We survey farms, quarries and road schemes from open fields where there is no runway.
We need a complete system: a fixed-wing unmanned survey aircraft with its rail launcher, a ground-station case and a radio mast.

1. Volume: 30 systems a year.
2. Camera: it carries our mapping cameras, 0.5 to 0.7 kg, looking straight down. The body is 120 x 67 x 45 mm, the lens 60 mm across and 38 mm long, with a 1/4-20 socket in one long side.
3. Endurance: at least 50 minutes in the air.
4. Launch: it must get away safely in still air, from grass or tarmac.
5. Landing: on grass, with no strip, sinking at no more than 4.5 m/s. If control supply or signal is lost, it must come down the same way by itself.
6. Firing: two separate actions, with the crew at least 2 m behind the launcher.
7. Handling: two people set it up. The launcher is wheeled by hand through a 1.8 m gateway. For freight, no piece of it may be longer than 3.5 m.
8. Storage: with its wings off, the aircraft fits a van shelf of 1.9 x 0.85 m.
9. Mass: at most 80 kg for the whole system.
10. Turnaround: six flights a day. Battery and camera must be reached between flights with one hex key.
11. Site power: a 12 V vehicle battery.
12. Ground station: screen, keyboard, control sticks and stop button in one case, at most 600 x 550 x 250 mm and 15 kg.
13. Radio: contact out to 15 km over open country.
14. Surroundings: dry weather, but the launcher and mast stand in wet grass.
15. Cost: we aim to build a system for under EUR 20,000, with no more than EUR 5,000 of tooling for the whole structure.

The designer's answer:

**What still air asks of the launch**

I plan on 8.5 kg with the light camera and 8.7 kg with the heavy one. A wing of 1.85 m span and 290 mm chord has 0.53 m². With the ailerons drooped 15° I take a lift coefficient of 1.4, so at 8.7 kg it stalls at √(2 × 85.3 / (1.225 × 0.53 × 1.4)) = 13.7 m/s. No one throws that by hand, and with no headwind the launcher must supply all of it.

**An elastic that fits under its rail**

The winch stretches a hank of cord by 1.5 m. Its pull rises to 900 N over the first 0.22 m and to 2,400 N at the end: 100 + 1,650 × 1.28 = 2,210 J. I count on 80% coming back, less 90 J for climb, drag and rollers. The moving mass is 13.5 kg, so it leaves at √(2 × 1,678 / 13.5) = 15.8 m/s, or 1.15 times the stall.

Pulling the carriage directly would take 1,200 N over 3 m. At the same 135% stretch that cord is 5.2 m long when cocked, more than the 4.6 m rail. A floating block doubles the travel and halves the force, so the cord stays under the rear of the rail. The price is one more sheave and a 2,400 N anchor.

The winch drum needs 1,200 N × 27.5 mm = 33 N m on its second layer of rope. The gear motor is rated at 60 N m and runs from the 12 V battery. A magnet in the block opens a limit switch at full stretch.

**Rail, legs and recoil**

The rail is a 6063 extrusion, 42 mm deep, with flanges 100 mm wide for the rollers. The cord's anchor lies about 200 mm below the running face, so I weld a 50 mm deep box keel under the rear of the rail. For freight the rail divides into three, on milled bars inside its bore.

Recoil goes to a stake through the rear shoe. Together with the cord it bends the rear leg at its pivot by 2,400 × 0.105 + 1,200 × 0.454 = 800 N m. The 40 mm tube with 3 mm walls has 4.9 cm³ there, after its flats and bolt hole, so it sees about 160 MPa. The rail's 6063 is guaranteed to some 170 MPa, which is too close beside people. So the leg is 6082-T6, whose 250 MPa is 1.5 times that stress. It has two holes for the anchor; one 90 mm below the lower would bring (2,400 × 0.159 + 545) / 4.9 = 189 MPa.

These sums take the recoil as a steady push. The hook lets it go in one jolt, which can double it: (252 + 2 × 545) / 4.9 = 274 MPa, more than the leg bears. It must have 5 mm walls, which give 7.1 cm³ and 190 MPa. The stake then takes up to 2,400 N, and firm turf holds it to 2,200 N, so a longer one has to be worked out.

**Stopping the carriage, freeing the aircraft**

Forks on the carriage push a 10 mm peg of 7075 across the fuselage with about 800 N. Two lock arms with ball detents hold the aircraft back in the forks with 86 N, about its own weight, and let go as the carriage brakes.

The 4.2 kg carriage then holds 524 J. A rubber buffer alone would throw it back. Instead the rope runs on over the sheaves and stretches the elastic again, which takes about 320 J. Then a spring clamp grips two steel strips: 2 × 3,300 N × 0.4 = 2,640 N. With the rope's 590 N that stops it in about 60 mm, and the brake is strong enough to hold it there.

An undercut steel hook holds the cocked carriage. A safety pin must come out before a lanyard can open it. Drawn by hand, the pin would keep someone at the rail, so it has a 3.2 m lanyard of its own. An eye 140 mm beside the rail's middle turns the pull sideways, and holds the drawn pin clear of the carriage. It sits 20 mm lower than the pin, which so comes straight out over it. The pin's spring balls let go at 40 N at most. The slant to the eye makes that about 46 N, and friction in the eye 1.6 × 46 = 74 N.

**Coming down without a strip**

A belly landing needs a long, clear approach, and does nothing after a control failure. A 4.5 m² parachute with a drag coefficient of 2.2 gives √(2 × 85.3 / (1.225 × 4.5 × 2.2)) = 3.75 m/s. In turf that gives 20 mm, this is 36 g, or about 3 kN on the belly. A plywood skid spreads the blow over frames and trays, and eight screws release it for renewal.

The parachute lies under a hump over the wing. Its slanting hooks all face one way, so a single latch at the front locks both ends. The latch servo hangs on a trigger with its own battery, which opens it when supply or signal fails. With twin fins at the ends of the tailplane, no fin stands on the centreline behind the bay.

**An airframe without moulds**

Moulded composite shells would be lighter, but moulds for fuselage, wings and tail would use up the tooling money. At 30 a year I choose processes that start from a file:

- Fuselage skins: 0.5 mm 5052, laser-cut and folded, so every face is flat or a simple bend. They are bonded and screwed to frames.
- Frames, trays, servo mounts: nylon powder printing, which puts bosses, sockets and locating pips into one piece.
- Wings and tailplane: routed rigid foam on aluminium tube. One wing panel is symmetric about its middle and serves both sides.
- Launcher: sawn tube and profile, laser-cut plate, turned sheaves and rollers, with the main structure coated against wet grass.

The hump needs a forming tool, and the rail a die. Winch, wheels, case, tripod, servos and electronics are bought.

The wings plug onto a 20 mm 7075 tube with 2 mm walls. At 3.8 g each wing lifts 150 N, 0.42 m out from the fuselage side: 64 N m over 464 mm³, or 137 MPa, against a yield point of some 480 MPa.

**Motor, surfaces and battery**

The motor pulls from the nose, away from the parachute's lines. An open blade would reach 87 mm below the belly, so the blades fold. The motor gives 0.9 N m at 45 A. The 21.6 V, 15 Ah pack holds 324 Wh, which is 65 minutes at my estimate of 300 W.

I set the cruise at 18 m/s, 1.3 times the stall with drooped ailerons. An aileron then needs about 198 Pa × 0.085 m² × 0.1 m × 0.2 = 0.34 N m. Its servo is rated at 0.8 N m, and arm and horn are equal, so nothing is lost between them. The elevator needs less. The hump latch turns against 15 N of spring, under 0.1 N m.

**Aerials on a metal aircraft**

The metal skin screens anything inside it. So the side aerial stands 18 mm off the skin, two wire aerials hang below the belly, one stub stands on a nylon wing tip, and the satellite receiver sits on the tail deck. Wing leads part at blind-mate connectors as the wing comes off. On the ground, the mast carries two rod antennas, the longer of which reaches 2.7 m.

**Building and servicing**

Keel and plates are welded to the rail sections and coated, then the rail is spliced and gets its legs, sheaves and winch. The carriage rolls on from the rear; elastic and rope follow. In the aircraft, the skins are bonded on a keel strap, equipped trays and frames drop in from above, and nose, tail, covers and wings follow. Battery lid and camera hatch have M3 screws in metal inserts, because they come off between flights.

**Check against the brief**

- 1, volume: met; the rail's extrusion is run in bulk, but can be stocked.
- 2, camera: met for fit and mass; it stands in a cradle on rubber mounts. The view through the 50 mm port in the belly is to be tested.
- 3, 50 minutes: 65 calculated down to an empty pack, of which 50 take 77%; to be tested.
- 4, still air: partly missed. 1.15 times the stall calculated, a thin margin; to be tested. It needs the droop and the stake. Unstaked, the launcher kicks back and speed falls to about 13.7 m/s, the stall itself. A switch must keep the winch from winding until the stake is driven home; its place on the shoe, safe from hammer and mud, and its lead to the winch have to be worked out. On tarmac the stake needs a drilled hole; where drilling is forbidden, this need is missed. There a short pin must hold the shoe to a steel plate under a vehicle's wheel and close the same switch; the plate's grip is to be tested against the jolt's 2,400 N, and it adds weight.
- 5, landing: partly missed. 3.75 m/s calculated; opening and trigger to be tested. Hard ground is not covered, and everything hangs on one latch servo. A second servo with its own trigger must open the latch even if the first jams; this has to be worked out, and adds 0.1 kg.
- 6, firing: met, with a lanyard each for pin and hook. The pin's lies run out to 2.05 m behind the rear foot. Drawn taut from there, 0.9 m beside the rail's middle, it would pass less than 10 mm under the right fin, and a hand over 1.05 m high would pull it against the fin. So it is pulled from 1.3 m beside the middle, where it clears the fin by some 70 mm on the outside. With 3.03 m of cord behind the eye, the hand is then still √(3.03² - 1.16² - 0.44²) - 0.56 = 2.2 m behind the foot. The hook's has 2.35 m of cord behind the rail's end, and in a hand 0.5 m higher it reaches √(2.35² - 0.5²) - 0.27 = 2.03 m behind the foot. The pin's lanyard is laid out last, and let fall before the hook's is pulled. The pull round the eye is to be tested.
- 7, handling: met at 1.57 m wide and 3.14 m for the longest piece with its splice left in. Set-up by two is to be tested.
- 8, shelf: met, 1.69 x 0.73 m.
- 9, mass: 66 to 72 kg estimated without the tarmac plate, for which about 7 kg are left after the thicker leg, longer stake and second servo; to be weighed.
- 10, turnaround: access met, with six lid screws, four hatch screws and one key. Six flights a day are to be tested, as the parachute must be repacked each time. Taking the camera out means lifting out the parachute and its tray first, which also needs a screwdriver. For one key to do, the tray's three tapping screws must become M3 screws in inserts.
- 11, site power: met for the winch. Aircraft, case and mast run on batteries of their own, and their chargers are still to be chosen.
- 12, case: 536 x 488 x 221 mm, met; about 12.5 kg, to be weighed.
- 13, 15 km: to be tested.
- 14, wet grass: coatings chosen for it; to be tested.
- 15, cost: not costed. Folded skins, printed frames, routed foam and bought units serve it.

The rear leg is the weakest piece. Once it has its thicker walls it is load-tested first, with the jolt of release. A shot without the aircraft should stop just short of the buffer; that also needs a test.

**Not to be fired yet**

The model that follows still lacks the rear leg's 5 mm walls, the longer stake and its switch, the tarmac plate with its pin, and the second latch servo with its trigger. All hold up its release.

design.py (build123d, millimetres) builds the pieces and their assembly, and ends with product, the parts list, where each made piece names the folder of its shop programs. Its other words: bodies: what moves as one, the first standing still; joins: how the copies of a body hold; joints: a tree, each at 0 in the pose drawn; stops: copies that meet at the end of a range; loops: pins that close a linkage; followers: pushed along until they touch; springs: their two ends; cables: drawn only; order: each copy with the way it comes from, and how far; show: about six seconds of the product at work; bends: pressed aside as the other moves; yearly: how many are made in a year; spec: the ratings, loads, sizes and flows of such a product; drives: what moves each axis; tools: tool points with their payload; balances: it walks, flies, swims or balances. Part 1 of 6:

FILE: design.py
"""Fixed-wing surveying aircraft on its elastic rail launcher, with ground case and radio mast."""

import math
from bisect import bisect
from contextlib import contextmanager
from itertools import accumulate

from build123d import *


SIDES = (-1, 1)
CLEARANCE = {3: 3.4, 4: 4.5, 5: 5.5, 6: 6.6, 8: 9, 10: 11}  # ISO 273, medium
PLAY = 0.3


def sin(degrees):
    return math.sin(math.radians(degrees))


def cos(degrees):
    return math.cos(math.radians(degrees))


def tan(degrees):
    return math.tan(math.radians(degrees))


# The launch: the winch stretches the elastic by 135%, to 2400 N and 2210 J, of which rubber gives back 80%. Through the block the rope pulls
# the carriage with 1200 N at most, over 2830 mm, as far as the sheaves. With the shoe staked, and 90 J lost to climb, drag and rollers,
# aircraft, carriage and rope gear, 13.3 kg, reach 15.8 m/s: in still air 1.17 times the stall speed of 13.5 m/s (lift coefficient 1.4, ailerons drooped).
# Past the sheaves the rope wraps the overrun sheave and stretches the elastic again. That slows the carriage, so that the aircraft runs on
# out of its forks, and takes 320 J of the carriage's 530 J. Then its brake grips the strips, stops it in 60 mm, and holds it against the rope's 590 N.
# A shot without the aircraft puts 1500 J into the carriage: it stops 360 mm up the strips, 25 mm short of the buffer, which is left for a wet brake.
ELASTIC_PULL, AIRCRAFT_KG, LAUNCH_G, DROOP = 2400, 8.5, 9.6, -15  # the launch is 9.2 g with the camera, and 9.6 g without
ROLLER_LOAD, BRAKE_DRAG, LANDING_G = 1130, 2640, 35

# ---- Launcher. Its frame: s along the rail from the rear end, y across, n up from the running face.
SLOPE, RAIL_START = 9, (240, 0, 523)
RAIL_W, RAIL_H, FLANGE_W, FLANGE_T = 40, 42, 100, 4.5  # section
SPLICES, RAIL_END = (2955, 3948), 4595
SPLICE_AT, SPLICE_SIZE, RAIL_BORE, SPLICE_L, SPLICE_BOLT = (2955, 3985), (33.4, 33.8), 34.4, 340, 85  # the bars' middles and sizes
SPLICE_CORNER, SPLICE_CHAMFER, SPLICE_THREAD = 4, 2, 28
RAIL_PLUGS, RAIL_PLUG_D = (1550, 1730), 9
BOLT_N = -FLANGE_T - RAIL_BORE / 2
KEEL_H, KEEL_END = 50, 2900
TUBE, BRACE, WALL, REAR_WALL = 40, 30, 2, 3
FORK_PLAY = 0.25  # on each side of the leg between the shoe's welded cheeks
LEG_SLEEVE, BRACE_SLEEVE, TUBE_CAP_T = (16, 2.5), (13, 2), 2.5  # diameter and wall
PLATE_T, PLATE_R, LAP_N = 4, 5, -10
REAR_PIVOT, REAR_RAKE, REAR_LEG_L = (180, -98), 37, 585
GUSSET_LAP, GUSSET_END = (370, -86), 420  # where a rear gusset lies on the keel, and its toe on the rail
LEG_FLAT, LEG_FLAT_L = 0.3, 70  # off each side of the rear leg's head, from so far below its pivot
ANCHOR_DOWN, ANCHOR_STEP, SHOE_BOLTS = 175, 45, (540, 570)  # along the rear leg from its pivot
SHOE_T, SHOE_SOLE = 3, (-64, -14)
STAKE_X, STAKE_D, STAKE_L, STAKE_GUIDE = -48, 20, 400, 30  # its hole in the sole, its size, and the keel cap's sleeve that carries it
LEG_S, SPLAY, SPLAY_N = 4080, 33, -46
LEG_TOP, LEG_BOLT, KNEE, KNEE_BOLT = 32, 62, 548, 44  # down the outer face of a front leg
BRACE_FOOT, BRACE_HEAD, BRACE_OVER = (LEG_S + 58, KNEE - 22), (4537, 48), 18
BRACE_L = math.dist(BRACE_FOOT, BRACE_HEAD)
WHEEL_D, WHEEL_W, WHEEL_BORE, HUB_L, RIM_D, TRACK, TREADS = 260, 85, 20, 75, 114, 1460, 32
BEAM, BEAM_L, CAP_T, STEEL_TUBE_R = 50, 1340, 5, 4
AXLE_N = (WHEEL_D / 2 - RAIL_START[2] - LEG_S * sin(SLOPE)) / cos(SLOPE)
LEG_FOOT = (SPLAY_N - AXLE_N - BEAM / 2 - TUBE / 2 * sin(SPLAY)) / cos(SPLAY)  # where a leg's axis meets the beam
SOCKET, SOCKET_L, SOCKET_BOLT, SOCKET_BOLT_S, WELD_ROOM = 35, 110, 75, 8, 7
STUB_COLLAR = TRACK / 2 - HUB_L / 2 - PLAY - BEAM_L / 2 - CAP_T
LINCH_AT, LINCH_HOLE = STUB_COLLAR + HUB_L + 2 * PLAY + 6.2, 6.2
SHEAVES = {"Main sheave": (3425, -58, 130), "Overrun sheave": (3548, -49, 112)}  # s, n, diameter
SHEAVE_W, SHEAVE_RIB, GROOVE_R, GROOVE_DEPTH, ROPE_D = 16, 2, 3, 7, 5
SHEAVE_PRESS, ROLLER_PRESS = 0.012, 0.08  # interference of the bearings in aluminium (N7) and in acetal
SHEAVE_HOLES, SHEAVE_HOLE_D, SHEAVE_HOLE_R = 6, 22, 42
SHEAVE_BUSH_L, SHEAVE_BUSH_LEAD = 17.5, 0.8  # it stands 1.5 out of the left plate
SLOT_S, SLOT_W = (3352, 3612), 20
WINCH_S, WINCH_N, WINCH_SEAT, WINCH_BOLT, HANGER_L = 3875, -205, -146, (32, 58), 108
HANGER_WINDOW, HANGER_WINDOW_N, HANGER_PITCH = (22, 34), -70, 32
DRUM_D, DRUM_W = 40, 76
LIMIT_S, LIMIT, LIMIT_FLANGE, LIMIT_SCREW = 2857, (40, 19, 7), 3, (10, -5)  # the winch's limit switch, under the keel
MAGNET_X, MAGNET_D = -54, 24  # in the block
BLOCK_REACH, BLOCK_SHEAVE_D, BLOCK_GAP, BLOCK_T, BLOCK_TAIL = 1332, 64, 20, 3, 76
LINK_L, LINK_W, LINK_T, PIN_HOLE = 72, 26, 4, 8.4
STRAND_D, HANK_W, THIMBLE_D, EYE_L, WHIPPING = 14, 27, 18, 42, (27, 57)  # eye and whipping from the thimble's axis
ELASTIC_DROOP, ELASTIC_RISE, STRETCH = 1.6, 4.7, 1500  # the block rises toward the keel as it is drawn forward
RELEASE, OVERRUN = (2830, 110), (3615, 490)  # the carriage's travel and the elastic's stretch: over the sheaves, and where the brake holds the carriage
STRIP_S, STRIP_Y, STRIP_W, STRIP_T, STRIP_CURL = (4000, 4545), 29, 16, 6, 35
STRIP_TAPER, STRIP_TIP, STRIP_SCREWS, STRIP_HOLE, END_T = 80, 1, range(4085, 4486, 80), 4.1, 12
BRAKE_S, BRAKE_L, BRAKE_JAW_N, BRAKE_JAW_T, BRAKE_TRAVEL = 475, 80, (1.5, 27), 6, 3.6  # the brake under the deck, and how far a strip spreads a jaw
BRAKE_T, BRAKE_R, BRAKE_N, BRAKE_TOE, BRAKE_FREE = 4, 8, (4, 46), 7.5, 0.5  # its spring, inside; the legs lean in by the toe, and further when free
LINING, LINING_LEAD = (5, 3), (8, 1.2)
BRAKE_BARS, BRAKE_BAR_N, BRAKE_BAR_D, BRAKE_BORE, BRAKE_LEG_HOLE = 26, 17, 12, 12.2, 13  # the bars and their sleeves pass over the sheaves
RELEASE_X, RELEASE_N, RELEASE_L, RELEASE_GAP, RELEASE_HEAD, RELEASE_KEY = 6, 15, 90, 1.5, 14, 10  # the release screw, and the holes for its head and its key
BRAKE_Y = STRIP_Y + STRIP_W / 2 + LINING[1] - BRAKE_TRAVEL  # the inside of the jaws, at rest
ROLLER_D, ROLLER_FLANGE_D, ROLLER_Y, ROLLER_PLAY = 30, 35, 42, 0.6  # the play covers the coat and a step at a splice
ROLLER_LIP, ROLLER_LIP_D, STANDOFF_D = 2, 19, 18
ROLLERS = [(s, ROLLER_D / 2) for s in (342, 535)] + [(s, -FLANGE_T - ROLLER_PLAY - ROLLER_D / 2) for s in (324, 555)]
UPRIGHT_Y, UPRIGHT_T, CHEEK_T = 65, 3, 6
CHEEK_Y = UPRIGHT_Y + UPRIGHT_T
DECK_S, DECK_TOP, DECK_T, DECK_BOLTS, DECK_BOLT_N = (372, 546), 56, 4, (385, 464, 530), 38
UPRIGHT_HOLES, UPRIGHT_HOLE_D = [(501, 217), (448, 166), (395, 109), (494, 113)], 44
STAY_S, STAY_W, STAY_BOLT_N, STAY_BOLT_Y = 537, 16, 217, 8
LATCH_BAR, LATCH_BAR_D = (322, 34), 12
BAR_SPACER, LATCH_PLAY, UNDERCUT, CLAW_DEPTH = (15, 1.4), 1, 1.5, 5
FRONT_BEAM, FRONT_BEAM_SIZE = (570, 30), (20, 30)
ARM_PIVOT, ARM_TAIL, ARM_SWING, ARM_T, ARM_OFFSET = (570, 22), (-64, -60), 80, 6, 6
BEAM_SCREW_N, STOP_BAR_D, STOP_SLEEVE_D, STOP_SLEEVE_L = 38, 10, 16, 20
BEAM_HOLE = 6.4  # ISO 273, fine: the rope can't tip the front beam down onto the sheaves
BUFFER_D, BUFFER_L = 36, 75
SPIGOT_D, SPIGOT_BORE, SPIGOT_HEAD, SPIGOT_LIP, SPIGOT_TAIL, ROPE_SLOT = 16, 8, 14, 6, 5, 10
E_CLIP, E_CLIP_PLAY = (12, 23, 1.3), 0.05  # DIN 6799: groove, outside, thickness
DETENT, DETENT_HOLE, BALL_D, BALL_TRAVEL, PLUNGER_L = (-36, 156), 3, 4.5, 1.5, 16  # from a lock arm's pivot
CATCH, CATCH_W, CATCH_T, CATCH_SLOT, CATCH_BOLTS = (-33, 8), 30, 15, (-9.5, 7), (-27, -15)  # from the detent; the slot's floor and width
ARM_BORE, HOOK_BORE, BUSH_BORE, SPACER_D, SPACER_BORE = 10.1, 13, 6.4, 12, 8.2
STROKE = RAIL_END - FRONT_BEAM[0] - FRONT_BEAM_SIZE[0] / 2 - BUFFER_L
BELLY_N, BELLY_ROLLER_S, BELLY_ROLLER_D, BELLY_ROLLER_W, BELLY_ROLLER_Y, BELLY_ARM = 236, 258, 75, 24, 46, 20
BELLY_ARM_L, BELLY_ARM_OVER = (BELLY_N - BELLY_ROLLER_D / 2 - DECK_TOP) / sin(45), 14
PROP_DOWN, PROP_D = 140, 14  # along the belly arm from its axle
HOOK_PIVOT, HOOK_T, HOOK_TAIL, HOOK_SPRING = (235, 34), 8, (-76, -18), (-40, 2)
HOOK_SWING = math.degrees(math.asin(HOOK_PIVOT[1] / math.hypot(*HOOK_TAIL)) - math.atan(HOOK_TAIL[1] / HOOK_TAIL[0]))
SAFETY_S, BRACKET_T, BRACKET_Y, BRACKET_BOLT = 295, 3, HOOK_T / 2 + 1, (36, 36)
LANYARD_EYE, LANYARD_EYE_D, FAIRLEAD_Y, FAIRLEAD_D = (-67, -5), 5, -11, 8
PIN_EYE_Y, PIN_EYE_N, PIN_LANYARD = 140, 14.5, [(150, -250, 2), (-2080, -900, 2)]  # the safety pin's eye beside the rail, below the pin's way out, and where its lanyard lies on the ground
COIL_TURNS, COIL_PITCH, HANDLE_L, HANDLE_PLUG = 36, 3.5, 12, 10  # the lanyard
TONGUE, TONGUE_PIP, PIP_S, PIP_HOLE = (12, 2), 0.9, 27, 5.5  # the handle's catch, and its hole in the rail's floor
BRACKET_S = (HOOK_PIVOT[0] + SAFETY_S) / 2
BRACKET_L = 2 * (LATCH_BAR[0] - BAR_SPACER[0] / 2 - BRACKET_S)
SPRING_D, SPRING_WIRE, SPRING_FITTED, SPRING_FREE = 12, 1, HOOK_PIVOT[1] + HOOK_SPRING[1], 44

# ---- Aircraft. Its frame: x forward from the wing's leading edge, z up from the belly.
AIRCRAFT_S = 510
FIREWALL, NOSE, BROW, MIDDLE, REAR, TAIL_FRAME, DECK_END, TAIL = 490, 335, 56, -147, -440, -710, -888, -1080
HALF_WIDTH = [(TAIL, 22), (REAR, 60), (NOSE, 60), (FIREWALL, 30)]
FLOOR_LINE = [(TAIL, 47), (REAR, 0), (NOSE, 0), (FIREWALL, 44)]
TOP_LINE = [(DECK_END, 114), (REAR, 135), (BROW, 169), (NOSE, 141), (FIREWALL, 124)]
SKIN, SKIN_R, COVER_LAP, COVER_SCREW, EDGE_DROP = 0.5, 2, 14, 8, 3
RIM, WEB, BOSS_D, BOSS_L, SIDE_BOSS_L, PILOT, SKIN_HOLE = 1.6, 9, 7, 8, 9, 2.3, 3.2
PEG, PEG_D, PEG_L = (40, 22), 10, 176
COLLAR_FOOT, COLLAR_TOP = (-36, 12, 15), (-8, 9, 9)  # from the peg: rear end, front end, half height
HATCHES = {"Camera hatch": (-327, -148, 50, 131), "Avionics hatch": (-146, 0, 40, 131)}  # x0, x1, z0, z1
HATCH_T, HATCH_SCREW, HATCH_MARGIN = 1, 7, (14, 8)
LOUVRE_X, LOUVRE_Z, LOUVRE = 385, (56, 74, 92), (30, 5)
SKID, SKID_T, SKID_SCREWS, SKID_SCREW_Y, SKID_SUNK, SKID_PORT = (REAR - 4, 340, 64), 4, (REAR + 6, MIDDLE, 60, 330), 8, 1, 50
KEEL_STRAP_W, CHIN_SKID, CHIN_T = 44, (6, 156, 30), 2
FEET, PIP_Y, PIP_D, PIP_L = {"Camera tray": (-300, -180), "Avionics tray": (-125, 18), "Battery tray": (146, 296)}, 16, 4, 2.5
HUMP_T, HUMP_WALL, HUMP_PLATE_T, HUMP_PLAY, HUMP_GAP = 1.5, 0.95, 2, 0.8, 2.5
HUMP_HOOKS, HUMP_HOOK, HUMP_HOOK_TENON, HUMP_HOOK_WALL = [(7, 34), (464, 48)], (9, 8, 7), 5, 3  # along the plate and across; long, wide, deep
HUMP_SLANT, HUMP_FLIGHT, TETHER_D, TETHER_AT = 45, 300, 2, 42  # how steeply and how far it leaves; the tether's hole in its plate
HUMP_VENT, HUMP_VENT_D = (478, -36, 15), 5
HUMP_DOMES, HUMP_FULLNESS, HUMP_DRAFT = (30, 44), 2.5, 4
HUMP_ROWS = [(18, 54, 28), (90, 57, 51), (160, 59, 67), (240, 59, 76), (300, 59, 76), (355, 59, 71), (410, 58, 57), (494, 56, 23)]  # along, half width, height
WING_Z, CHORD, HINGE_X, HINGE_GAP, TRAILING_T = 134, 290, -190, 1, 2
WING_TOP = [(0, 12), (-4, 21), (-15, 29), (-30, 34.5), (-58, 39.5), (-87, 41), (-116, 40), (-145, 36.5), (HINGE_X + HINGE_GAP, 28)]
WING_CHIN = [(0, 12), (-4, 6), (-15, 2.4), (-30, 0.7), (-50, 0)]
RIB_T, PANEL_L, TIP_L, TIP_CHORD, TIP_AERIAL_X = 4, 840, 17, 84, -60
ROOT_Y = HALF_WIDTH[1][1]
PANEL_Y = ROOT_Y + RIB_T + PANEL_L / 2
SPAR_X, SPAR_D, SPAR_WALL, GLUE_LINE = -80, 22, 0.9, 0.1
STRIP_X, SPAR_STRIP_T = (-108, -52), 1.5
SPAR_Z = SPAR_STRIP_T + SPAR_D / 2
JOINER_D, JOINER_WALL, JOINER_L, WING_SCREW_Y, JOINER_PLUG_L = 20, 2, 560, 130, 14
LUG_D, LUG_W, LUG_WEB, LUG_FOOT, BRIDLE_SLOT = 32, 94, 4, 118, (14, 6)  # the main frame's sleeve round the joiner
BRIDLE_BAR, BRIDLE_BAR_D, REAR_BRIDLE_D, REAR_BRIDLE_Z = (REAR + 12, 116), 16, 3, 133  # the rear frame's bar, and the bridle's leg to it
CHANNELS, CHANNEL_W, CHANNEL_DEPTH = (TIP_AERIAL_X, -100), 6, 10
CONNECTOR_Z, CONNECTOR_D, CONNECTOR_L = 6, 8, 10
DOWEL, DOWEL_D, PITOT_Y = (-25, 14), 6, 320
AILERON_L, AILERON_T, BEVEL, THROW = 848, 25, 25, 20
AILERON_HINGES, ELEVATOR_HINGES, KNUCKLE_R = (-330, -110, 110, 330), (-290, -100, 100, 290), 1.5
SERVO, SERVO_SHAFT, SERVO_LUG, SERVO_HOLES = (40, 20, 38), 10, (-11, -8.5), (48, 10)  # standard servo
SERVO_LEAD_Z, SERVO_NOTCH, SERVO_LEAD_IN = -33, (4, 4.4), 0.6
SERVO_ARM, ARM_Z, ROD_D, ROD_R, ROD_LEG = 20, (4, 6.5), 3, 4.5, 11
WING_SERVO_X, WING_SERVO_OUT, POCKET_X, POCKET_L, POCKET_R, POCKET_DEPTH = -135, 14, (-176, -97), 60, 5, 21
MOUNT_PLATE, MOUNT_SCREWS, MOUNT_PLUG, HORN_FOOT = (74, 84, 1.5), (28, 36.5), (8, 10), (46, 50)
TAIL_Z, TAIL_X, TAIL_HINGE, TAIL_SPAN, ELEVATOR_C, ELEVATOR_T, ELEVATOR_L = 98, -890, -1040, 704, 55, 10, 696
TAIL_TOP = [(0, 6), (-3, 10), (-12, 13.5), (-30, 15.5), (-50, 16), (-100, 14.5), (TAIL_HINGE - TAIL_X + HINGE_GAP, 11)]
TAIL_CHIN = [(0, 6), (-3, 2.6), (-10, 0.7), (-22, 0)]
TAIL_SPAR_X, TAIL_SPAR_Z, TAIL_SPAR_D, TAIL_SPAR_WALL, TAIL_SERVO = -48, 4.5, 8, 1, (-640, 90)
FIN = [(-1112, 297), (-980, 306), (-886, 114), (-927, 46), (-1086, 37)]
FIN_SCREWS, FIN_T, FIN_BRACKET_T = [(-1045, 114), (-1045, 85), (-912, 123), (-912, 92)], 3, 7
THRUST_Z, MOUNT_T, MOUNT_SCREW, MOTOR_D, MOTOR_L, MOTOR_PCD = 91, 3, 22, 42, 42, 25
YOKE, YOKE_SCREW, BLADE_PIVOT, BLADE_ROOT, FORK_FLOOR = (72, 16, 12), 9.5, 30, 8, 23
FORK_W = BLADE_ROOT + PLAY
YOKE_BORE, YOKE_COUNTERBORE, SPINNER_THREAD = 6.1, (6, 4), 15
BLADE_L, BLADE_FOLD, PROP_CLOCK, SPINNER_D, SPINNER_L = 148, 70, 25, 32, 30
WIRE_AERIAL_X, WIRE_AERIAL_Y, GROMMET_D = -464, (-48, -38), 6
NOSE_CAMERA_Z, GNSS_X, AERIAL_X, AERIAL_Z, AERIAL_L = 57, -742, 30, 74, 85
AERIAL_OUT, AERIAL_STUD, AERIAL_PAD = 18, (6, 9), (14, 3)  # its element's distance from the skin, its stud, and the frame's pad for the nut
BATTERY, BATTERY_X, BATTERY_Z, STRAP_X = (170, 68, 66), 221, 22, (-45, 45)
XT90, XT90_AT, XT90_DEEP = (21, 10.5, 20), (12, 41), 10  # the battery's plug, and its socket in the rear face
ARMING_AT, ESC_X, SENSOR_AT = (110, 100), 400, (170, 47)
AVIONICS_Z, AUTOPILOT_AT, MODEM_AT, RECEIVER_AT = 20, (-88, -27), (-8, -34), (-14, 28)
TRIGGER, TRIGGER_AT = (56, 30, 18), (-8, -1)
BOARD, BOARD_AT, BOARD_R, BOARD_HOLE, BOARD_T, BOARD_LIFT = (84, 50), (-88, 27), 2, 4, 1.6, 5
CAMERA_X, CAMERA_TRAY_Z, BOBBIN_H, BOBBIN_AT, LENS_HOLE, WINDOW_D, WINDOW_T = -240, 8, 10, (42, 32), 68, 56, 1.5
CAMERA, CAMERA_Z, CRADLE_T, CHUTE_Z, CHUTE_X = (120, 67, 45), 48, 2.5, 102, (-362, -168)
CRADLE_WALL, CRADLE_RIB_Y = 4, 26
CHUTE_W, CHUTE_H, PILOT_CHUTE_X, PILOT_CHUTE_D, PILOT_CHUTE_H, HUMP_LATCH_PLAY = 92, 72, 40, 56, 120, 0.6
ROLLER_X = BELLY_ROLLER_S - AIRCRAFT_S  # where the belly rests on the carriage

# ---- Ground case (x along its hinge) and radio mast
CASE_AT, CASE_TURN = (2187, -691, 0), 29
CASE_W, CASE_H, CASE_DEEP, CASE_FLAT, CASE_R, CASE_WALL, CASE_GAP = 536, 390, 160, 56, 36, 8, 10
PANEL_T, PANEL_SUNK, PANEL_EDGE = 2, 8, 9
SCREEN, SCREEN_AT = (305, 230), (-56, 25)  # on the upright panel, from its middle
MODULES = {"Meter module": (183, -42, 74, 74), "Switch module": (38, -130, 140, 52)}  # x, y, width, height
POCKETS = {"Stick pocket": (183, 80, 82, 140), "Button pocket": (183, -124, 82, 60)}  # sticks and stop button go into them as the case shuts
POCKET_FLANGE, POCKET_WALL, STICK_ROOM, BUTTON_ROOM = 3.5, 1.5, 48, 30  # depths
SOCKET_AT, LEAD_AT, STAY_EYE = (-209, -138), (-170, -134), (196, 160)
KEYBOARD, KEYBOARD_AT, STICKS, STICKS_AT, STOP_AT = (290, 140), (-55, -70), (110, 280), (185, 5), (-14, 117)
MAST_AT, MAST_TURN, FOOT_R, HUB_Z, HUB_R, MAST_Z, STAY_Z = (-1185, -5, 0), 32, 535, 586, 50, (195, 1400, 1650), 290
MAST_D, POLE_D, TRIPOD_LEG_D = 38, 35, 28
MAST_PLATE, MAST_PLATE_Z, MAST_PLATE_T, RADIO_BOX = (440, 159), 1580, 3, (250, 160, 80)
LID_FIELD, LID_FIELD_DEPTH, LID_SCREWS, TOGGLE_AT = (210, 134), 0.6, [(side * 20, side * 53) for side in SIDES], (5, 36)
MAST_BATTERY, RADIO_X = (40, 72, 56), 76
ANTENNA_SLEEVE = 160  # between its shoulders
ANTENNA_X, ANTENNAS, CLAMP_Z, U_BOLT_D = 178, {"Short antenna": (1015, 38), "Long antenna": (1220, 42)}, 60, 6


# ---- Features that many pieces share; each works on the part that is being built

def block(x0, x1, y0, y1, z0, z1, mode=Mode.ADD, at=Plane.XY):
    corner = at.from_local_coords((min(x0, x1), min(y0, y1), min(z0, z1)))
    add(Solid.make_box(abs(x1 - x0), abs(y1 - y0), abs(z1 - z0), Plane(corner, at.x_dir, at.z_dir)), mode=mode)


def boss(start, along, d, length, mode=Mode.ADD):
    add(Solid.make_cylinder(d / 2, length, Plane(start, z_dir=along)), mode=mode)


def hole(start, along, d, length):
    boss(start, along, d, length, Mode.SUBTRACT)


def drilled(start, along, d, depth):
    """A blind hole with the drill's point."""
    hole(start, along, d, depth)
    add(Solid.make_cone(d / 2, 0, d / 2 / tan(59), Plane(Vector(start) + Vector(along) * depth, z_dir=along)), mode=Mode.SUBTRACT)


def outline(points, r=0, holes=(), on=Plane.XY):
    """A polygon with corners of radius r, less round holes (x, y, d)."""
    with BuildSketch(on) as sketch:
        Polygon(*points, align=None)
        if r:
            fillet(sketch.vertices(), r)
        for x, y, d in holes:
            with Locations((x, y)):
                Circle(d / 2, mode=Mode.SUBTRACT)
    return sketch.sketch


def rectangle(x0, x1, y0, y1):
    return [(x0, y0), (x1, y0), (x1, y1), (x0, y1)]


def centred(w, h, x=0, y=0):
    return rectangle(x - w / 2, x + w / 2, y - h / 2, y + h / 2)


def corners(x, y):
    return [(i * x, j * y) for i in SIDES for j in SIDES]


def turned(profile, mode=Mode.ADD):
    """Revolves (radius, z) corners about Z."""
    revolve(outline(profile, on=Plane.XZ), Axis.Z, mode=mode)


def box_tube(w, h, wall, x0, x1, mitre0=0, mitre1=0, r=0):
    """A box section along X, h high, with corners of radius r; a mitre moves an end's top edge toward +x."""
    side = [(x0 - h / 2 * tan(mitre0), -h / 2), (x1 - h / 2 * tan(mitre1), -h / 2), (x1 + h / 2 * tan(mitre1), h / 2), (x0 + h / 2 * tan(mitre0), h / 2)]
    start, length = Plane.YZ.offset(x0 - 2 * h), x1 - x0 + 4 * h
    extrude(outline(centred(w, h), r, on=start), length, dir=(1, 0, 0))
    extrude(outline(centred(w - 2 * wall, h - 2 * wall), max(r - wall, 0), on=start), length, dir=(1, 0, 0), mode=Mode.SUBTRACT)
    extrude(outline(side, on=Plane.XZ), w, both=True, mode=Mode.INTERSECT)


def round_tube(d, wall, length):
    boss((0, 0, 0), (0, 0, 1), d, length)
    hole((0, 0, 0), (0, 0, 1), d - 2 * wall, length)


def folded(points, t, r, on):
    """The section of a folded sheet: one face runs through the points, the metal lies to its left, the bends have inside radius r."""
    line = [Vector(p) for p in points]
    ways = [(b - a).normalized() for a, b in zip(line, line[1:])]
    lefts = [Vector(-w.Y, w.X) for w in ways]
    shifts = [lefts[0], *((a + b) / (1 + a.dot(b)) for a, b in zip(lefts, lefts[1:])), lefts[-1]]
    other = [p + shift * t for p, shift in zip(line, shifts)]
    with BuildSketch(on) as sketch:
        Polygon(*[(p.X, p.Y) for p in line + other[::-1]], align=None)
        for k in range(1, len(line) - 1):
            inside, outside = (other[k], line[k]) if ways[k - 1].cross(ways[k]).Z > 0 else (line[k], other[k])
            fillet(sketch.vertices().sort_by_distance(outside)[0], r + t)
            fillet(sketch.vertices().sort_by_distance(inside)[0], r)
    return sketch.sketch


# ---- Standard parts

BUTTON_HEAD = {3: (5.7, 1.65), 4: (7.6, 2.2), 5: (9.5, 2.75), 6: (10.5, 3.3), 8: (14, 4.4)}
CAP_HEAD = {3: 5.5, 4: 7, 5: 8.5, 6: 10, 8: 13}
KEY = {3: 2, 4: 2.5, 5: 3, 6: 4, 8: 5}
SPANNER = {3: 5.5, 4: 7, 5: 8, 6: 10, 8: 13, 10: 16}
HEX_HEAD = {6: 4, 8: 5.3, 10: 6.4}
LOCK_NUT = {3: (2.4, 4), 4: (3.2, 5), 5: (4.7, 6.2), 6: (5.2, 7), 8: (6.8, 9.2), 10: (8.4, 11.4)}
INSERT_D = 4  # heat-set insert M3
WASHER = {6: (6.4, 12, 1.6), 10: (10.5, 20, 2), 20: (21, 37, 3)}
LARGE_WASHER = {6: (6.4, 18, 1.6), 8: (8.4, 24, 2), 10: (10.5, 30, 2.5)}
BEARINGS = {608: (8, 12.5, 22, 7), 6001: (12, 17.1, 28, 8)}  # bore, inner ring, outside, width


def hexagon(across, z0, z1, mode=Mode.ADD):
    points = [(across / 2 / cos(30) * cos(a), across / 2 / cos(30) * sin(a)) for a in range(0, 360, 60)]
    extrude(outline(points, on=Plane.XY.offset(z0)), z1 - z0, mode=mode)


def make_button_screw(d, length):
    head, high = BUTTON_HEAD[d]
    with BuildPart() as screw:
        turned([(0, -length), (d / 2, -length), (d / 2, 0), (head / 2, 0), (head / 2, 0.15 * high), (0.45 * head, 0.4 * high), (0.3 * head, high), (0, high)])
        hexagon(KEY[d] * 0.9, 0.4 * high, high, Mode.SUBTRACT)
    return screw.part


def make_cap_screw(d, length):
    with BuildPart() as screw:
        turned([(0, -length), (d / 2, -length), (d / 2, 0), (CAP_HEAD[d] / 2, 0), (CAP_HEAD[d] / 2, d), (0, d)])
        hexagon(KEY[d], d / 2, d, Mode.SUBTRACT)
    return screw.part


def make_countersunk_screw(d, length):
    with BuildPart() as screw:
        turned([(0, -length), (d / 2, -length), (d / 2, -0.62 * d), (1.12 * d, 0), (0, 0)])
        hexagon(KEY[d], -0.4 * d, 0, Mode.SUBTRACT)
    return screw.part


def make_tapping_screw(d, length):
    with BuildPart() as screw:
        turned([(0, -length), (0.3, -length), (d / 2, 0.8 * d - length), (d / 2, 0), (2.75, 0), (2.75, 1.4), (1.8, 2.4), (0, 2.4)])
        block(-1.4, 1.4, -0.3, 0.3, 1.2, 2.4, Mode.SUBTRACT)
        block(-0.3, 0.3, -1.4, 1.4, 1.2, 2.4, Mode.SUBTRACT)
    return screw.part


def make_hex_bolt(d, length):
    with BuildPart() as bolt:
        hexagon(SPANNER[d], 0, HEX_HEAD[d])
        boss((0, 0, 0), (0, 0, -1), d, length)
    return bolt.part


def make_lock_nut(d):
    with BuildPart() as nut:
        hexagon(SPANNER[d], 0, LOCK_NUT[d][0])
        boss((0, 0, 0), (0, 0, 1), 0.9 * SPANNER[d], LOCK_NUT[d][1])
        hole((0, 0, 0), (0, 0, 1), d, LOCK_NUT[d][1])
    return nut.part


def make_thin_nut(d):
    r, high = SPANNER[d] / 2, d / 2
    with BuildPart() as nut:
        hexagon(SPANNER[d], 0, high)
        turned([(d / 2, 0), (r - 0.2, 0), (r + 1.2, 0.8), (r + 1.2, high - 0.8), (r - 0.2, high), (d / 2, high)], Mode.INTERSECT)
    return nut.part


def make_ring(bore, outside, thick):
    """A washer, or a ring of a bearing."""
    with BuildPart() as ring:
        round_tube(outside, (outside - bore) / 2, thick)
    return ring.part


def make_inner_ring(number):
    bore, ring, _, width = BEARINGS[number]
    return make_ring(bore, ring, width)


def make_outer_ring(number):
    _, ring, outside, width = BEARINGS[number]
    return make_ring(ring + 0.6, outside, width)


def make_insert():
    with BuildPart() as insert:
        turned(rectangle(1.5, INSERT_D / 2, -4, 0))
    return insert.part


def make_e_clip():
    groove, outside, thick = E_CLIP
    with BuildPart() as clip:
        round_tube(outside, (outside - groove) / 2, thick)
        block(0, outside, -0.43 * groove, 0.43 * groove, 0, thick, Mode.SUBTRACT)
    return clip.part


# ---- Rail and legs

RAIL = Pos(RAIL_START) * Rot(0, -SLOPE, 0)
REAR_LEG = RAIL * Pos(REAR_PIVOT[0], 0, REAR_PIVOT[1]) * Rot(0, -REAR_RAKE, 0)
REAR_LEG_TOP = (-RAIL_H - REAR_PIVOT[1]) / sin(REAR_RAKE)
KEEL_START = REAR_PIVOT[0] + (-RAIL_H - KEEL_H / 2 - REAR_PIVOT[1]) / tan(REAR_RAKE) + TUBE / 2 / sin(REAR_RAKE)
SHOE_AT = Vector((REAR_LEG * Pos(-SHOE_BOLTS[1], 0, 0)).position.X, 0, 0)
SHOE_HOLES = [(p.X, p.Z) for p in ((REAR_LEG * Pos(-down, 0, 0)).position - SHOE_AT for down in SHOE_BOLTS)]
RAIL_SECTION = [(-FLANGE_W / 2, 0), (-FLANGE_W / 2, -FLANGE_T), (-RAIL_W / 2, -FLANGE_T), (-RAIL_W / 2, -RAIL_H),
                (RAIL_W / 2, -RAIL_H), (RAIL_W / 2, -FLANGE_T), (FLANGE_W / 2, -FLANGE_T), (FLANGE_W / 2, 0)]
RAIL_HOLLOW = centred(RAIL_BORE, RAIL_BORE, 0, BOLT_N)
BRACKET_BOLTS = [(BRACKET_S + s, y) for s, y in corners(*BRACKET_BOLT)]
SPRING_S, FAIRLEAD_S = HOOK_PIVOT[0] + HOOK_SPRING[0], HOOK_PIVOT[0] + LANYARD_EYE[0]
LIMIT_SCREWS = [(side * LIMIT_SCREW[0], LIMIT_SCREW[1]) for side in SIDES]


def rail_profile(s0, s1, bolts):
    """The splices' bolts pass through the right wall only."""
    extrude(outline(RAIL_SECTION, on=Plane.YZ.offset(s0)), s1 - s0)
    extrude(outline(RAIL_HOLLOW, on=Plane.YZ.offset(s0)), s1 - s0, mode=Mode.SUBTRACT)
    for s in bolts:
        hole((s, -RAIL_W / 2, BOLT_N), (0, 1, 0), CLEARANCE[8], RAIL_W / 2)


def make_rear_rail():
    with BuildPart() as rail:
        rail_profile(0, SPLICES[0], [SPLICE_AT[0] - SPLICE_BOLT])
        for s in RAIL_PLUGS:  # vents for the pretreatment bath
            hole((s, -RAIL_W / 2, BOLT_N), (0, 1, 0), RAIL_PLUG_D, RAIL_W / 2)
        for s, y in BRACKET_BOLTS:
            hole((s, y, 0), (0, 0, -1), CLEARANCE[6], FLANGE_T)
        hole((SPRING_S, 0, 0), (0, 0, -1), 5, FLANGE_T)  # M5
        hole((FAIRLEAD_S, FAIRLEAD_Y, 0), (0, 0, -1), FAIRLEAD_D + GLUE_LINE, FLANGE_T)
        hole((PIP_S, 0, -RAIL_H), (0, 0, 1), PIP_HOLE, RAIL_H - FLANGE_T - RAIL_BORE)
    return rail.part


def make_middle_rail():
    with BuildPart() as rail:
        rail_profile(*SPLICES, [SPLICE_AT[0] + SPLICE_BOLT, SPLICE_AT[1] - SPLICE_BOLT])
        with BuildSketch():
            with Locations((sum(SLOT_S) / 2, 0)):
                SlotOverall(SLOT_S[1] - SLOT_S[0], SLOT_W)
        extrude(amount=-RAIL_H, mode=Mode.SUBTRACT)
    return rail.part


def make_front_rail():
    with BuildPart() as rail:
        rail_profile(SPLICES[1], RAIL_END, [SPLICE_AT[1] + SPLICE_BOLT])
        for s in STRIP_SCREWS:
            for side in SIDES:
                hole((s, side * STRIP_Y, 0), (0, 0, -1), STRIP_HOLE, FLANGE_T)  # close, so that the brake can't push the strip in
    return rail.part


def make_splice():
    """Its bolts draw it against the rails' right walls, which lines them up. It has 1 mm of play across, for the extrusion's 0.3 and
    the pull of the welds, and 0.6 in height; its edges clear the bore's corners, and its ends lead in."""
    wide, high = SPLICE_SIZE
    with BuildPart() as splice:
        Box(SPLICE_L, wide, high)
        chamfer(splice.edges().filter_by(Axis.Z), SPLICE_CORNER)
        chamfer(splice.edges().group_by(Axis.Z)[0] + splice.edges().group_by(Axis.Z)[-1], SPLICE_CHAMFER)
        for side in SIDES:
            drilled((side * SPLICE_BOLT, -wide / 2, 0), (0, 1, 0), 8, SPLICE_THREAD)  # M8
    return splice.part


def make_rail_plug():
    """Its barb snaps behind the rail's wall."""
    r, behind = RAIL_PLUG_D / 2 - 0.1, (RAIL_BORE - RAIL_W) / 2 - 0.1
    with BuildPart() as plug:
        turned([(0, 0), (r - 0.8, 0), (r - 0.8, behind - 3), (r - 0.3, behind - 3), (r + 0.5, behind), (r, behind), (r, 0), (7, 0), (7, 1), (4, 3), (0, 3)])
    return plug.part


def make_keel():
    with BuildPart() as keel:
        box_tube(RAIL_W, KEEL_H, WALL, 0, KEEL_END - KEEL_START, 90 - REAR_RAKE)
        for x, y in LIMIT_SCREWS:
            hole((LIMIT_S + x - KEEL_START, y, -KEEL_H / 2), (0, 0, 1), PILOT, WALL)
    return keel.part


def make_rear_gusset():
    points = [(168, LAP_N), (117, -119), (195, -139), (260, GUSSET_LAP[1]), GUSSET_LAP, (GUSSET_END, -RAIL_H + 10), (GUSSET_END, LAP_N)]
    with BuildPart() as gusset:
        extrude(outline(points, 3, [(*REAR_PIVOT, CLEARANCE[10])]), PLATE_T)
    return gusset.part


def make_rear_leg():
    with BuildPart() as leg:
        box_tube(TUBE, TUBE, REAR_WALL, -REAR_LEG_L, REAR_LEG_TOP, 0, REAR_RAKE - 90)
        for down, size in [(0, 10), *((ANCHOR_DOWN + k * ANCHOR_STEP, 8) for k in (-1, 0)), *((down, 6) for down in SHOE_BOLTS)]:
            hole((-down, -TUBE / 2, 0), (0, 1, 0), CLEARANCE[size], TUBE)
        for side in SIDES:  # two flats give its head play between the welded gussets
            block(-LEG_FLAT_L, 2 * REAR_LEG_TOP, side * (TUBE / 2 - LEG_FLAT), side * TUBE, -TUBE, TUBE, Mode.SUBTRACT)
    return leg.part


def make_shoe_sole():
    heel, toe = SHOE_SOLE
    with BuildPart() as sole:
        extrude(outline(rectangle(heel - 4, toe + 4, -TUBE / 2 - 8, TUBE / 2 + 8), 4, [(STAKE_X, 0, STAKE_D + 1)]), SHOE_T)
    return sole.part


def make_shoe_cheek():
    (x1, z1), (x0, z0), (heel, toe) = *SHOE_HOLES, SHOE_SOLE
    with BuildPart() as cheek:
        extrude(outline([(heel, SHOE_T), (toe, SHOE_T), (toe, 8), (x1 + 30, z1), (x1, z1 + 30), (x0 - 30, z0), (heel, 8)], 0, [(*p, CLEARANCE[6]) for p in SHOE_HOLES]), SHOE_T)
    return cheek.part


def make_ground_stake():
    r = STAKE_D / 2
    with BuildPart() as stake:
        turned([(0, -STAKE_L), (r, 4 * r - STAKE_L), (r, 0), (r + 6, 0), (r + 6, 7), (r + 3, 10), (0, 10)])
    return stake.part


def splayed_gusset(side, top, lower, holes):
    """A plate that laps the rail's side from top[0] to top[1] and is folded out onto the legs' outer face; lower and holes are (s, down)."""
    reach = max(down for _, down in lower)
    face = Plane((0, -RAIL_W / 2, SPLAY_N), (1, 0, 0), (0, -cos(SPLAY), sin(SPLAY)))
    line = [(-RAIL_W / 2 - reach * sin(SPLAY), SPLAY_N - reach * cos(SPLAY)), (-RAIL_W / 2, SPLAY_N), (-RAIL_W / 2, LAP_N)]
    with BuildPart() as gusset:
        extrude(folded(line, PLATE_T, PLATE_R, Plane.YZ.offset(top[0])), top[1] - top[0])
        for s, (end, down), out in zip(top, lower, SIDES):
            extrude(outline([(s, -6), (end, -down), (end, -reach - 1), (s + out, -reach - 1), (s + out, -6)], on=face), PLATE_T, mode=Mode.SUBTRACT)
        for s, down, d in holes:
            hole(face.from_local_coords((s, -down, 0)), face.z_dir, d, PLATE_T)
        if side < 0 and top[0] < SPLICE_AT[1] + SPLICE_BOLT:
            hole((SPLICE_AT[1] + SPLICE_BOLT, -RAIL_W / 2, BOLT_N), (0, -1, 0), CLEARANCE[8], PLATE_T)
        if side > 0:
            mirror(about=Plane.XZ, mode=Mode.REPLACE)
    return gusset.part


def make_right_head_gusset(side=-1):
    return splayed_gusset(side, (3950, LEG_S + 22), [(LEG_S - 36, 100), (LEG_S + 20, 100)], [(LEG_S, LEG_BOLT, CLEARANCE[10])])


def make_left_head_gusset():
    return make_right_head_gusset(1)


def make_right_nose_gusset(side=-1):
    return splayed_gusset(side, (4477, RAIL_END), [(4506, 72), (4574, 72)], [(*BRACE_HEAD, CLEARANCE[8])])


def make_left_nose_gusset():
    return make_right_nose_gusset(1)


def make_end_plate():
    """The rope lies in its slot if the buffer's spigot strikes it."""
    with BuildPart() as plate:
        extrude(outline([(-24, -RAIL_H - 4), (24, -RAIL_H - 4), (40, -10), (40, 10), (18, 34), (-18, 34), (-40, 10), (-40, -10)], 4, [(0, -30, 12)]), END_T)
        with BuildSketch():
            with Locations((0, FRONT_BEAM[1])):
                SlotOverall(BUFFER_D + 3 * ROPE_D, ROPE_SLOT, rotation=90)
        extrude(amount=END_T, mode=Mode.SUBTRACT)
    return plate.part


def make_brake_strip():
    """Its point centres the carriage's floating brake, which runs up the taper and grips the outer edge; that is left bare.
    Its curl catches the front beam if the buffer is crushed."""
    s0, s1 = STRIP_S
    with BuildPart() as strip:
        extrude(folded([(s0, 0), (s1, 0), (s1 + 52 * cos(STRIP_CURL), 52 * sin(STRIP_CURL))], STRIP_T, 10, Plane.XZ), STRIP_W / 2, both=True)
        for side in SIDES:
            extrude(outline([(s0, side * STRIP_TIP / 2), (s0 + STRIP_TAPER, side * STRIP_W / 2), (s0, side * STRIP_W / 2)]), STRIP_T, dir=(0, 0, 1), mode=Mode.SUBTRACT)
        with Locations(*[(s, 0, STRIP_T) for s in STRIP_SCREWS]):
            CounterSinkHole(CLEARANCE[4] / 2, 1.12 * 4, STRIP_T, 90)
    return strip.part


def make_front_leg():
    """Along X from the fold of the head gusset; +Z is its outer face."""
    with BuildPart() as leg:
        box_tube(TUBE, TUBE, WALL, LEG_TOP, LEG_FOOT - WELD_ROOM, 0, SPLAY)
        for down, y, size in [(LEG_BOLT, 0, 10), *((KNEE + side * KNEE_BOLT, 0, 6) for side in SIDES), *((LEG_FOOT - SOCKET_BOLT, side * SOCKET_BOLT_S, 5) for side in SIDES)]:
            hole((down, y, TUBE / 2), (0, 0, -1), CLEARANCE[size], TUBE)
    return leg.part


def make_leg_socket():
    with BuildPart() as socket:
        box_tube(SOCKET, SOCKET, WALL, -SOCKET_L, 0, 0, SPLAY, STEEL_TUBE_R)
        for side in SIDES:
            hole((-SOCKET_BOLT, side * SOCKET_BOLT_S, SOCKET / 2), (0, 0, -1), CLEARANCE[5], SOCKET)
    return socket.part


def make_knee_plate():
    holes = [(BRACE_FOOT[0] - LEG_S, KNEE - BRACE_FOOT[1], CLEARANCE[8]), *((0, side * KNEE_BOLT, CLEARANCE[6]) for side in SIDES)]
    with BuildPart() as plate:
        extrude(outline([(-20, 56), (-20, -56), (20, -56), (78, 10), (78, 42), (20, 56)], 4, holes), PLATE_T)
    return plate.part


def make_cross_plate():
    with BuildPart() as plate:
        extrude(outline(centred(TUBE, 2 * KNEE_BOLT + 24), 4, [(0, 0, 6), *((0, side * KNEE_BOLT, CLEARANCE[6]) for side in SIDES)]), PLATE_T)
    return plate.part


CROSS_Y = RAIL_W / 2 + KNEE * sin(SPLAY) - (TUBE + PLATE_T) * cos(SPLAY)
CROSS_N = SPLAY_N - KNEE * cos(SPLAY) - (TUBE + PLATE_T) * sin(SPLAY)


def make_cross_member():
    with BuildPart() as member:
        box_tube(BRACE, BRACE, WALL, -CROSS_Y, CROSS_Y, SPLAY, -SPLAY)
    return member.part


def make_brace():
    with BuildPart() as brace:
        box_tube(BRACE, BRACE, WALL, -BRACE_OVER, BRACE_L + BRACE_OVER)
        for x in (0, BRACE_L):
            hole((x, 0, BRACE / 2), (0, 0, -1), CLEARANCE[8], BRACE)
    return brace.part


def crush_sleeve(d, wall, bore):
    """Bonded on one wall of a box tube, in line with the holes, so that its bolt can be drawn tight."""
    return make_ring(d - 2 * wall, d, bore - PLAY)


def make_leg_sleeve():
    return crush_sleeve(*LEG_SLEEVE, TUBE - 2 * WALL)


def make_pivot_sleeve():
    return crush_sleeve(*LEG_SLEEVE, TUBE - 2 * REAR_WALL)


def make_brace_sleeve():
    return crush_sleeve(*BRACE_SLEEVE, BRACE - 2 * WALL)


def tube_cap(w, h, deep=8):
    """Its flange lies on the tube's end at z = 0."""
    with BuildPart() as cap:
        extrude(outline(centred(w, h), 1), TUBE_CAP_T)
        extrude(outline(centred(w - 2 * WALL + 0.08, h - 2 * WALL + 0.08), 1), -deep)
        extrude(outline(centred(w - 2 * WALL - 4, h - 2 * WALL - 4), 1), -deep, mode=Mode.SUBTRACT)
    return cap.part


def make_keel_cap():
    with BuildPart() as cap:
        add(tube_cap(RAIL_W, KEEL_H, STAKE_GUIDE))
        boss((0, 0, 0), (0, 0, -1), STAKE_D + 6, STAKE_GUIDE)
        hole((0, 0, TUBE_CAP_T), (0, 0, -1), STAKE_D + PLAY, STAKE_GUIDE + TUBE_CAP_T)
    return cap.part


def make_leg_cap():
    return tube_cap(TUBE, TUBE)


def make_brace_cap():
    return tube_cap(BRACE, BRACE)


def make_arm_cap():
    return tube_cap(BELLY_ARM, BELLY_ARM)


def make_axle_beam():
    with BuildPart() as beam:
        box_tube(BEAM, BEAM, WALL, -BEAM_L / 2, BEAM_L / 2, r=STEEL_TUBE_R)
        hole((0, 0, -BEAM / 2), (0, 0, 1), 6, WALL)  # vent and drain
    return beam.part


def make_axle_cap():
    with BuildPart() as cap:
        extrude(outline(centred(BEAM - 2, BEAM - 2), 2, [(0, 0, 16.2)]), CAP_T)
    return cap.part


def make_axle_stub():
    r, end = WHEEL_BORE / 2 - 0.1, LINCH_AT + 8
    with BuildPart() as stub:
        turned([(0, -CAP_T - 3), (7.5, -CAP_T - 3), (8, -CAP_T - 2.5), (8, 0), (15, 0), (15, STUB_COLLAR), (r, STUB_COLLAR), (r, end - 1), (r - 1, end), (0, end)])
        hole((-WHEEL_BORE / 2, 0, LINCH_AT), (1, 0, 0), LINCH_HOLE, WHEEL_BORE)
    return stub.part


def make_tyre():
    r, bead, half = WHEEL_D / 2, RIM_D / 2, WHEEL_W / 2
    with BuildPart() as tyre:
        with BuildSketch(Plane.XZ):
            with BuildLine():
                Line((bead, 28), (bead, -28))
                ThreePointArc((bead, -28), (92, -half), (r - 4, -24))
                ThreePointArc((r - 4, -24), (r, 0), (r - 4, 24))
                ThreePointArc((r - 4, 24), (92, half), (bead, 28))
            make_face()
        revolve(axis=Axis.Z)
        for side in SIDES:
            with Locations((0, 0, side * 30)), PolarLocations(r, TREADS, 180 / TREADS):
                Box(24, 7, 26, mode=Mode.SUBTRACT)
    return tyre.part

def make_wheel_rim():
    bead, bore = RIM_D / 2, WHEEL_BORE / 2
    half = [(bore, HUB_L / 2), (17, HUB_L / 2), (17, 8), (24, 3), (bead - 10, 3), (bead - 3, 12), (bead - 2, 30), (bead, 30)]
    with BuildPart() as rim:
        turned(half + [(r, -z) for r, z in half[::-1]])
    return rim.part


def make_linch_pin():
    with BuildPart() as pin:
        boss((-22, 0, 0), (1, 0, 0), 6, 34)
        block(WHEEL_BORE / 2, 19, -5, 5, -3, 12)
        with Locations((-2, 0, 10.5)):
            Torus(17, 1.5)
    return pin.part


# ---- Rope gear

ANCHOR = REAR_LEG * Pos(-ANCHOR_DOWN, 0, 0) * Rot(0, REAR_RAKE + ELASTIC_DROOP, 0)
BLOCK = ANCHOR * Pos(BLOCK_REACH, 0, 0)
THIMBLES = (LINK_L, BLOCK_REACH - BLOCK_TAIL - LINK_L)  # from the anchor
ELASTIC_L = THIMBLES[1] - THIMBLES[0] - 2 * EYE_L


def make_elastic():
    """The four strands of an endless hank, between its eyes."""
    pitch = HANK_W - STRAND_D
    with BuildPart() as elastic:
        with BuildSketch():
            Rectangle(pitch, pitch)
            with GridLocations(pitch, pitch, 2, 2):
                Circle(STRAND_D / 2)
        extrude(amount=ELASTIC_L)
    return elastic.part


def hank_section(x, out=0):
    return outline(centred(HANK_W + 2 * out, HANK_W + 2 * out), STRAND_D / 2 + out, on=Plane.YZ.offset(x))


def make_elastic_eye():
    """The strands turn round a thimble along Y and run out along X, so no cut end carries the pull."""
    r, neck = THIMBLE_D / 2 + STRAND_D, Vector(WHIPPING[0], HANK_W / 2)
    touch = neck.normalized().rotate(Axis.Z, math.degrees(math.acos(r / neck.length))) * r
    with BuildPart() as eye:
        with BuildSketch(Plane.XZ):
            Circle(r)
            Polygon((touch.X, -touch.Y), (neck.X, -neck.Y), (neck.X, neck.Y), (touch.X, touch.Y), align=None)
        extrude(amount=HANK_W / 2, both=True)
        fillet([edge for edge in eye.edges() if edge.center().X < neck.X - 1 and abs(edge.center().Y) > 1], 5)
        extrude(hank_section(neck.X), EYE_L - neck.X, dir=(1, 0, 0))
        hole((0, -HANK_W / 2, 0), (0, 1, 0), THIMBLE_D, HANK_W)
    return eye.part


def make_whipping():
    with BuildPart() as whipping:
        extrude(hank_section(WHIPPING[0], 2), WHIPPING[1] - WHIPPING[0], dir=(1, 0, 0))
        extrude(hank_section(WHIPPING[0]), WHIPPING[1] - WHIPPING[0], dir=(1, 0, 0), mode=Mode.SUBTRACT)
    return whipping.part


def make_thimble():
    half = [(PIN_HOLE / 2, TUBE / 2), (8, TUBE / 2), (8, HANK_W / 2 + 2), (17, HANK_W / 2 + 2), (17, HANK_W / 2), (THIMBLE_D / 2, HANK_W / 2)]
    with BuildPart() as thimble:
        turned(half + [(r, -z) for r, z in half[::-1]])
    return thimble.part


def sheave(d):
    """Bored from both sides for two 608 bearings, with a rib between their outer rings."""
    r, seat, deep = d / 2, (BEARINGS[608][2] - SHEAVE_PRESS) / 2, (SHEAVE_W - SHEAVE_RIB) / 2
    half = [(9.5, deep), (seat, deep), (seat, 0.5), (seat + 0.5, 0), (r - 0.5, 0), (r, 0.5)]
    turned(half + [(x, SHEAVE_W - z) for x, z in half[::-1]])
    with BuildSketch(Plane.XZ) as groove:
        with Locations((r, SHEAVE_W / 2)):
            SlotOverall(2 * GROOVE_DEPTH, 2 * GROOVE_R)
    revolve(groove.sketch, Axis.Z, mode=Mode.SUBTRACT)


def make_main_sheave():
    with BuildPart() as wheel:
        sheave(SHEAVES["Main sheave"][2])
        with PolarLocations(SHEAVE_HOLE_R, SHEAVE_HOLES):
            Hole(SHEAVE_HOLE_D / 2)
    return wheel.part


def make_overrun_sheave():
    with BuildPart() as wheel:
        sheave(SHEAVES["Overrun sheave"][2])
    return wheel.part


def make_block_sheave():
    with BuildPart() as wheel:
        sheave(BLOCK_SHEAVE_D)
    return wheel.part


def make_sheave_spacer():
    return make_ring(SPACER_BORE, SPACER_D, (RAIL_W - SHEAVE_W) / 2)


def make_sheave_bush():
    """Pushed in through the left plate after the sheave, and free to slide in it, so the width of the welded fork doesn't matter."""
    r, lead = SPACER_D / 2, SHEAVE_BUSH_LEAD
    with BuildPart() as bush:
        turned([(SPACER_BORE / 2, 0), (r - lead / 2, 0), (r, lead), (r, SHEAVE_BUSH_L), (SPACER_BORE / 2, SHEAVE_BUSH_L)])
    return bush.part


def make_bearing_spacer():
    """Between a sheave's inner rings, and beside them in the block."""
    return make_ring(SPACER_BORE, SPACER_D, SHEAVE_RIB)


def make_sheave_plate(bore=PIN_HOLE):
    holes = [(s, n, bore) for s, n, _ in SHEAVES.values()]
    with BuildPart() as plate:
        extrude(outline([(3270, -30), (3270, -RAIL_H - 2), (3330, -52), (3375, -84), (3570, -84), (3570, -30)], 3, holes), PLATE_T)
    return plate.part


def make_left_sheave_plate():
    return make_sheave_plate(SPACER_D + PLAY)


def make_right_hanger(side=-1):
    s0, s1 = WINCH_S - HANGER_L / 2, WINCH_S + HANGER_L / 2
    with BuildPart() as hanger:
        extrude(folded([(-WINCH_BOLT[1] - 15, WINCH_SEAT), (-RAIL_W / 2, WINCH_SEAT), (-RAIL_W / 2, LAP_N)], PLATE_T, PLATE_R, Plane.YZ.offset(s0)), HANGER_L)
        for k in SIDES:
            hole((WINCH_S + k * WINCH_BOLT[0], -WINCH_BOLT[1], WINCH_SEAT), (0, 0, 1), CLEARANCE[8], PLATE_T)
        for k in (-1, 0, 1):
            extrude(outline(centred(*HANGER_WINDOW, WINCH_S + k * HANGER_PITCH, HANGER_WINDOW_N), 3, on=Plane.XZ), RAIL_W, mode=Mode.SUBTRACT)
        if side < 0:
            hole((SPLICE_AT[1] - SPLICE_BOLT, -RAIL_W / 2, BOLT_N), (0, -1, 0), CLEARANCE[8], PLATE_T)
        else:
            mirror(about=Plane.XZ, mode=Mode.REPLACE)
    return hanger.part


def make_left_hanger():
    return make_right_hanger(1)
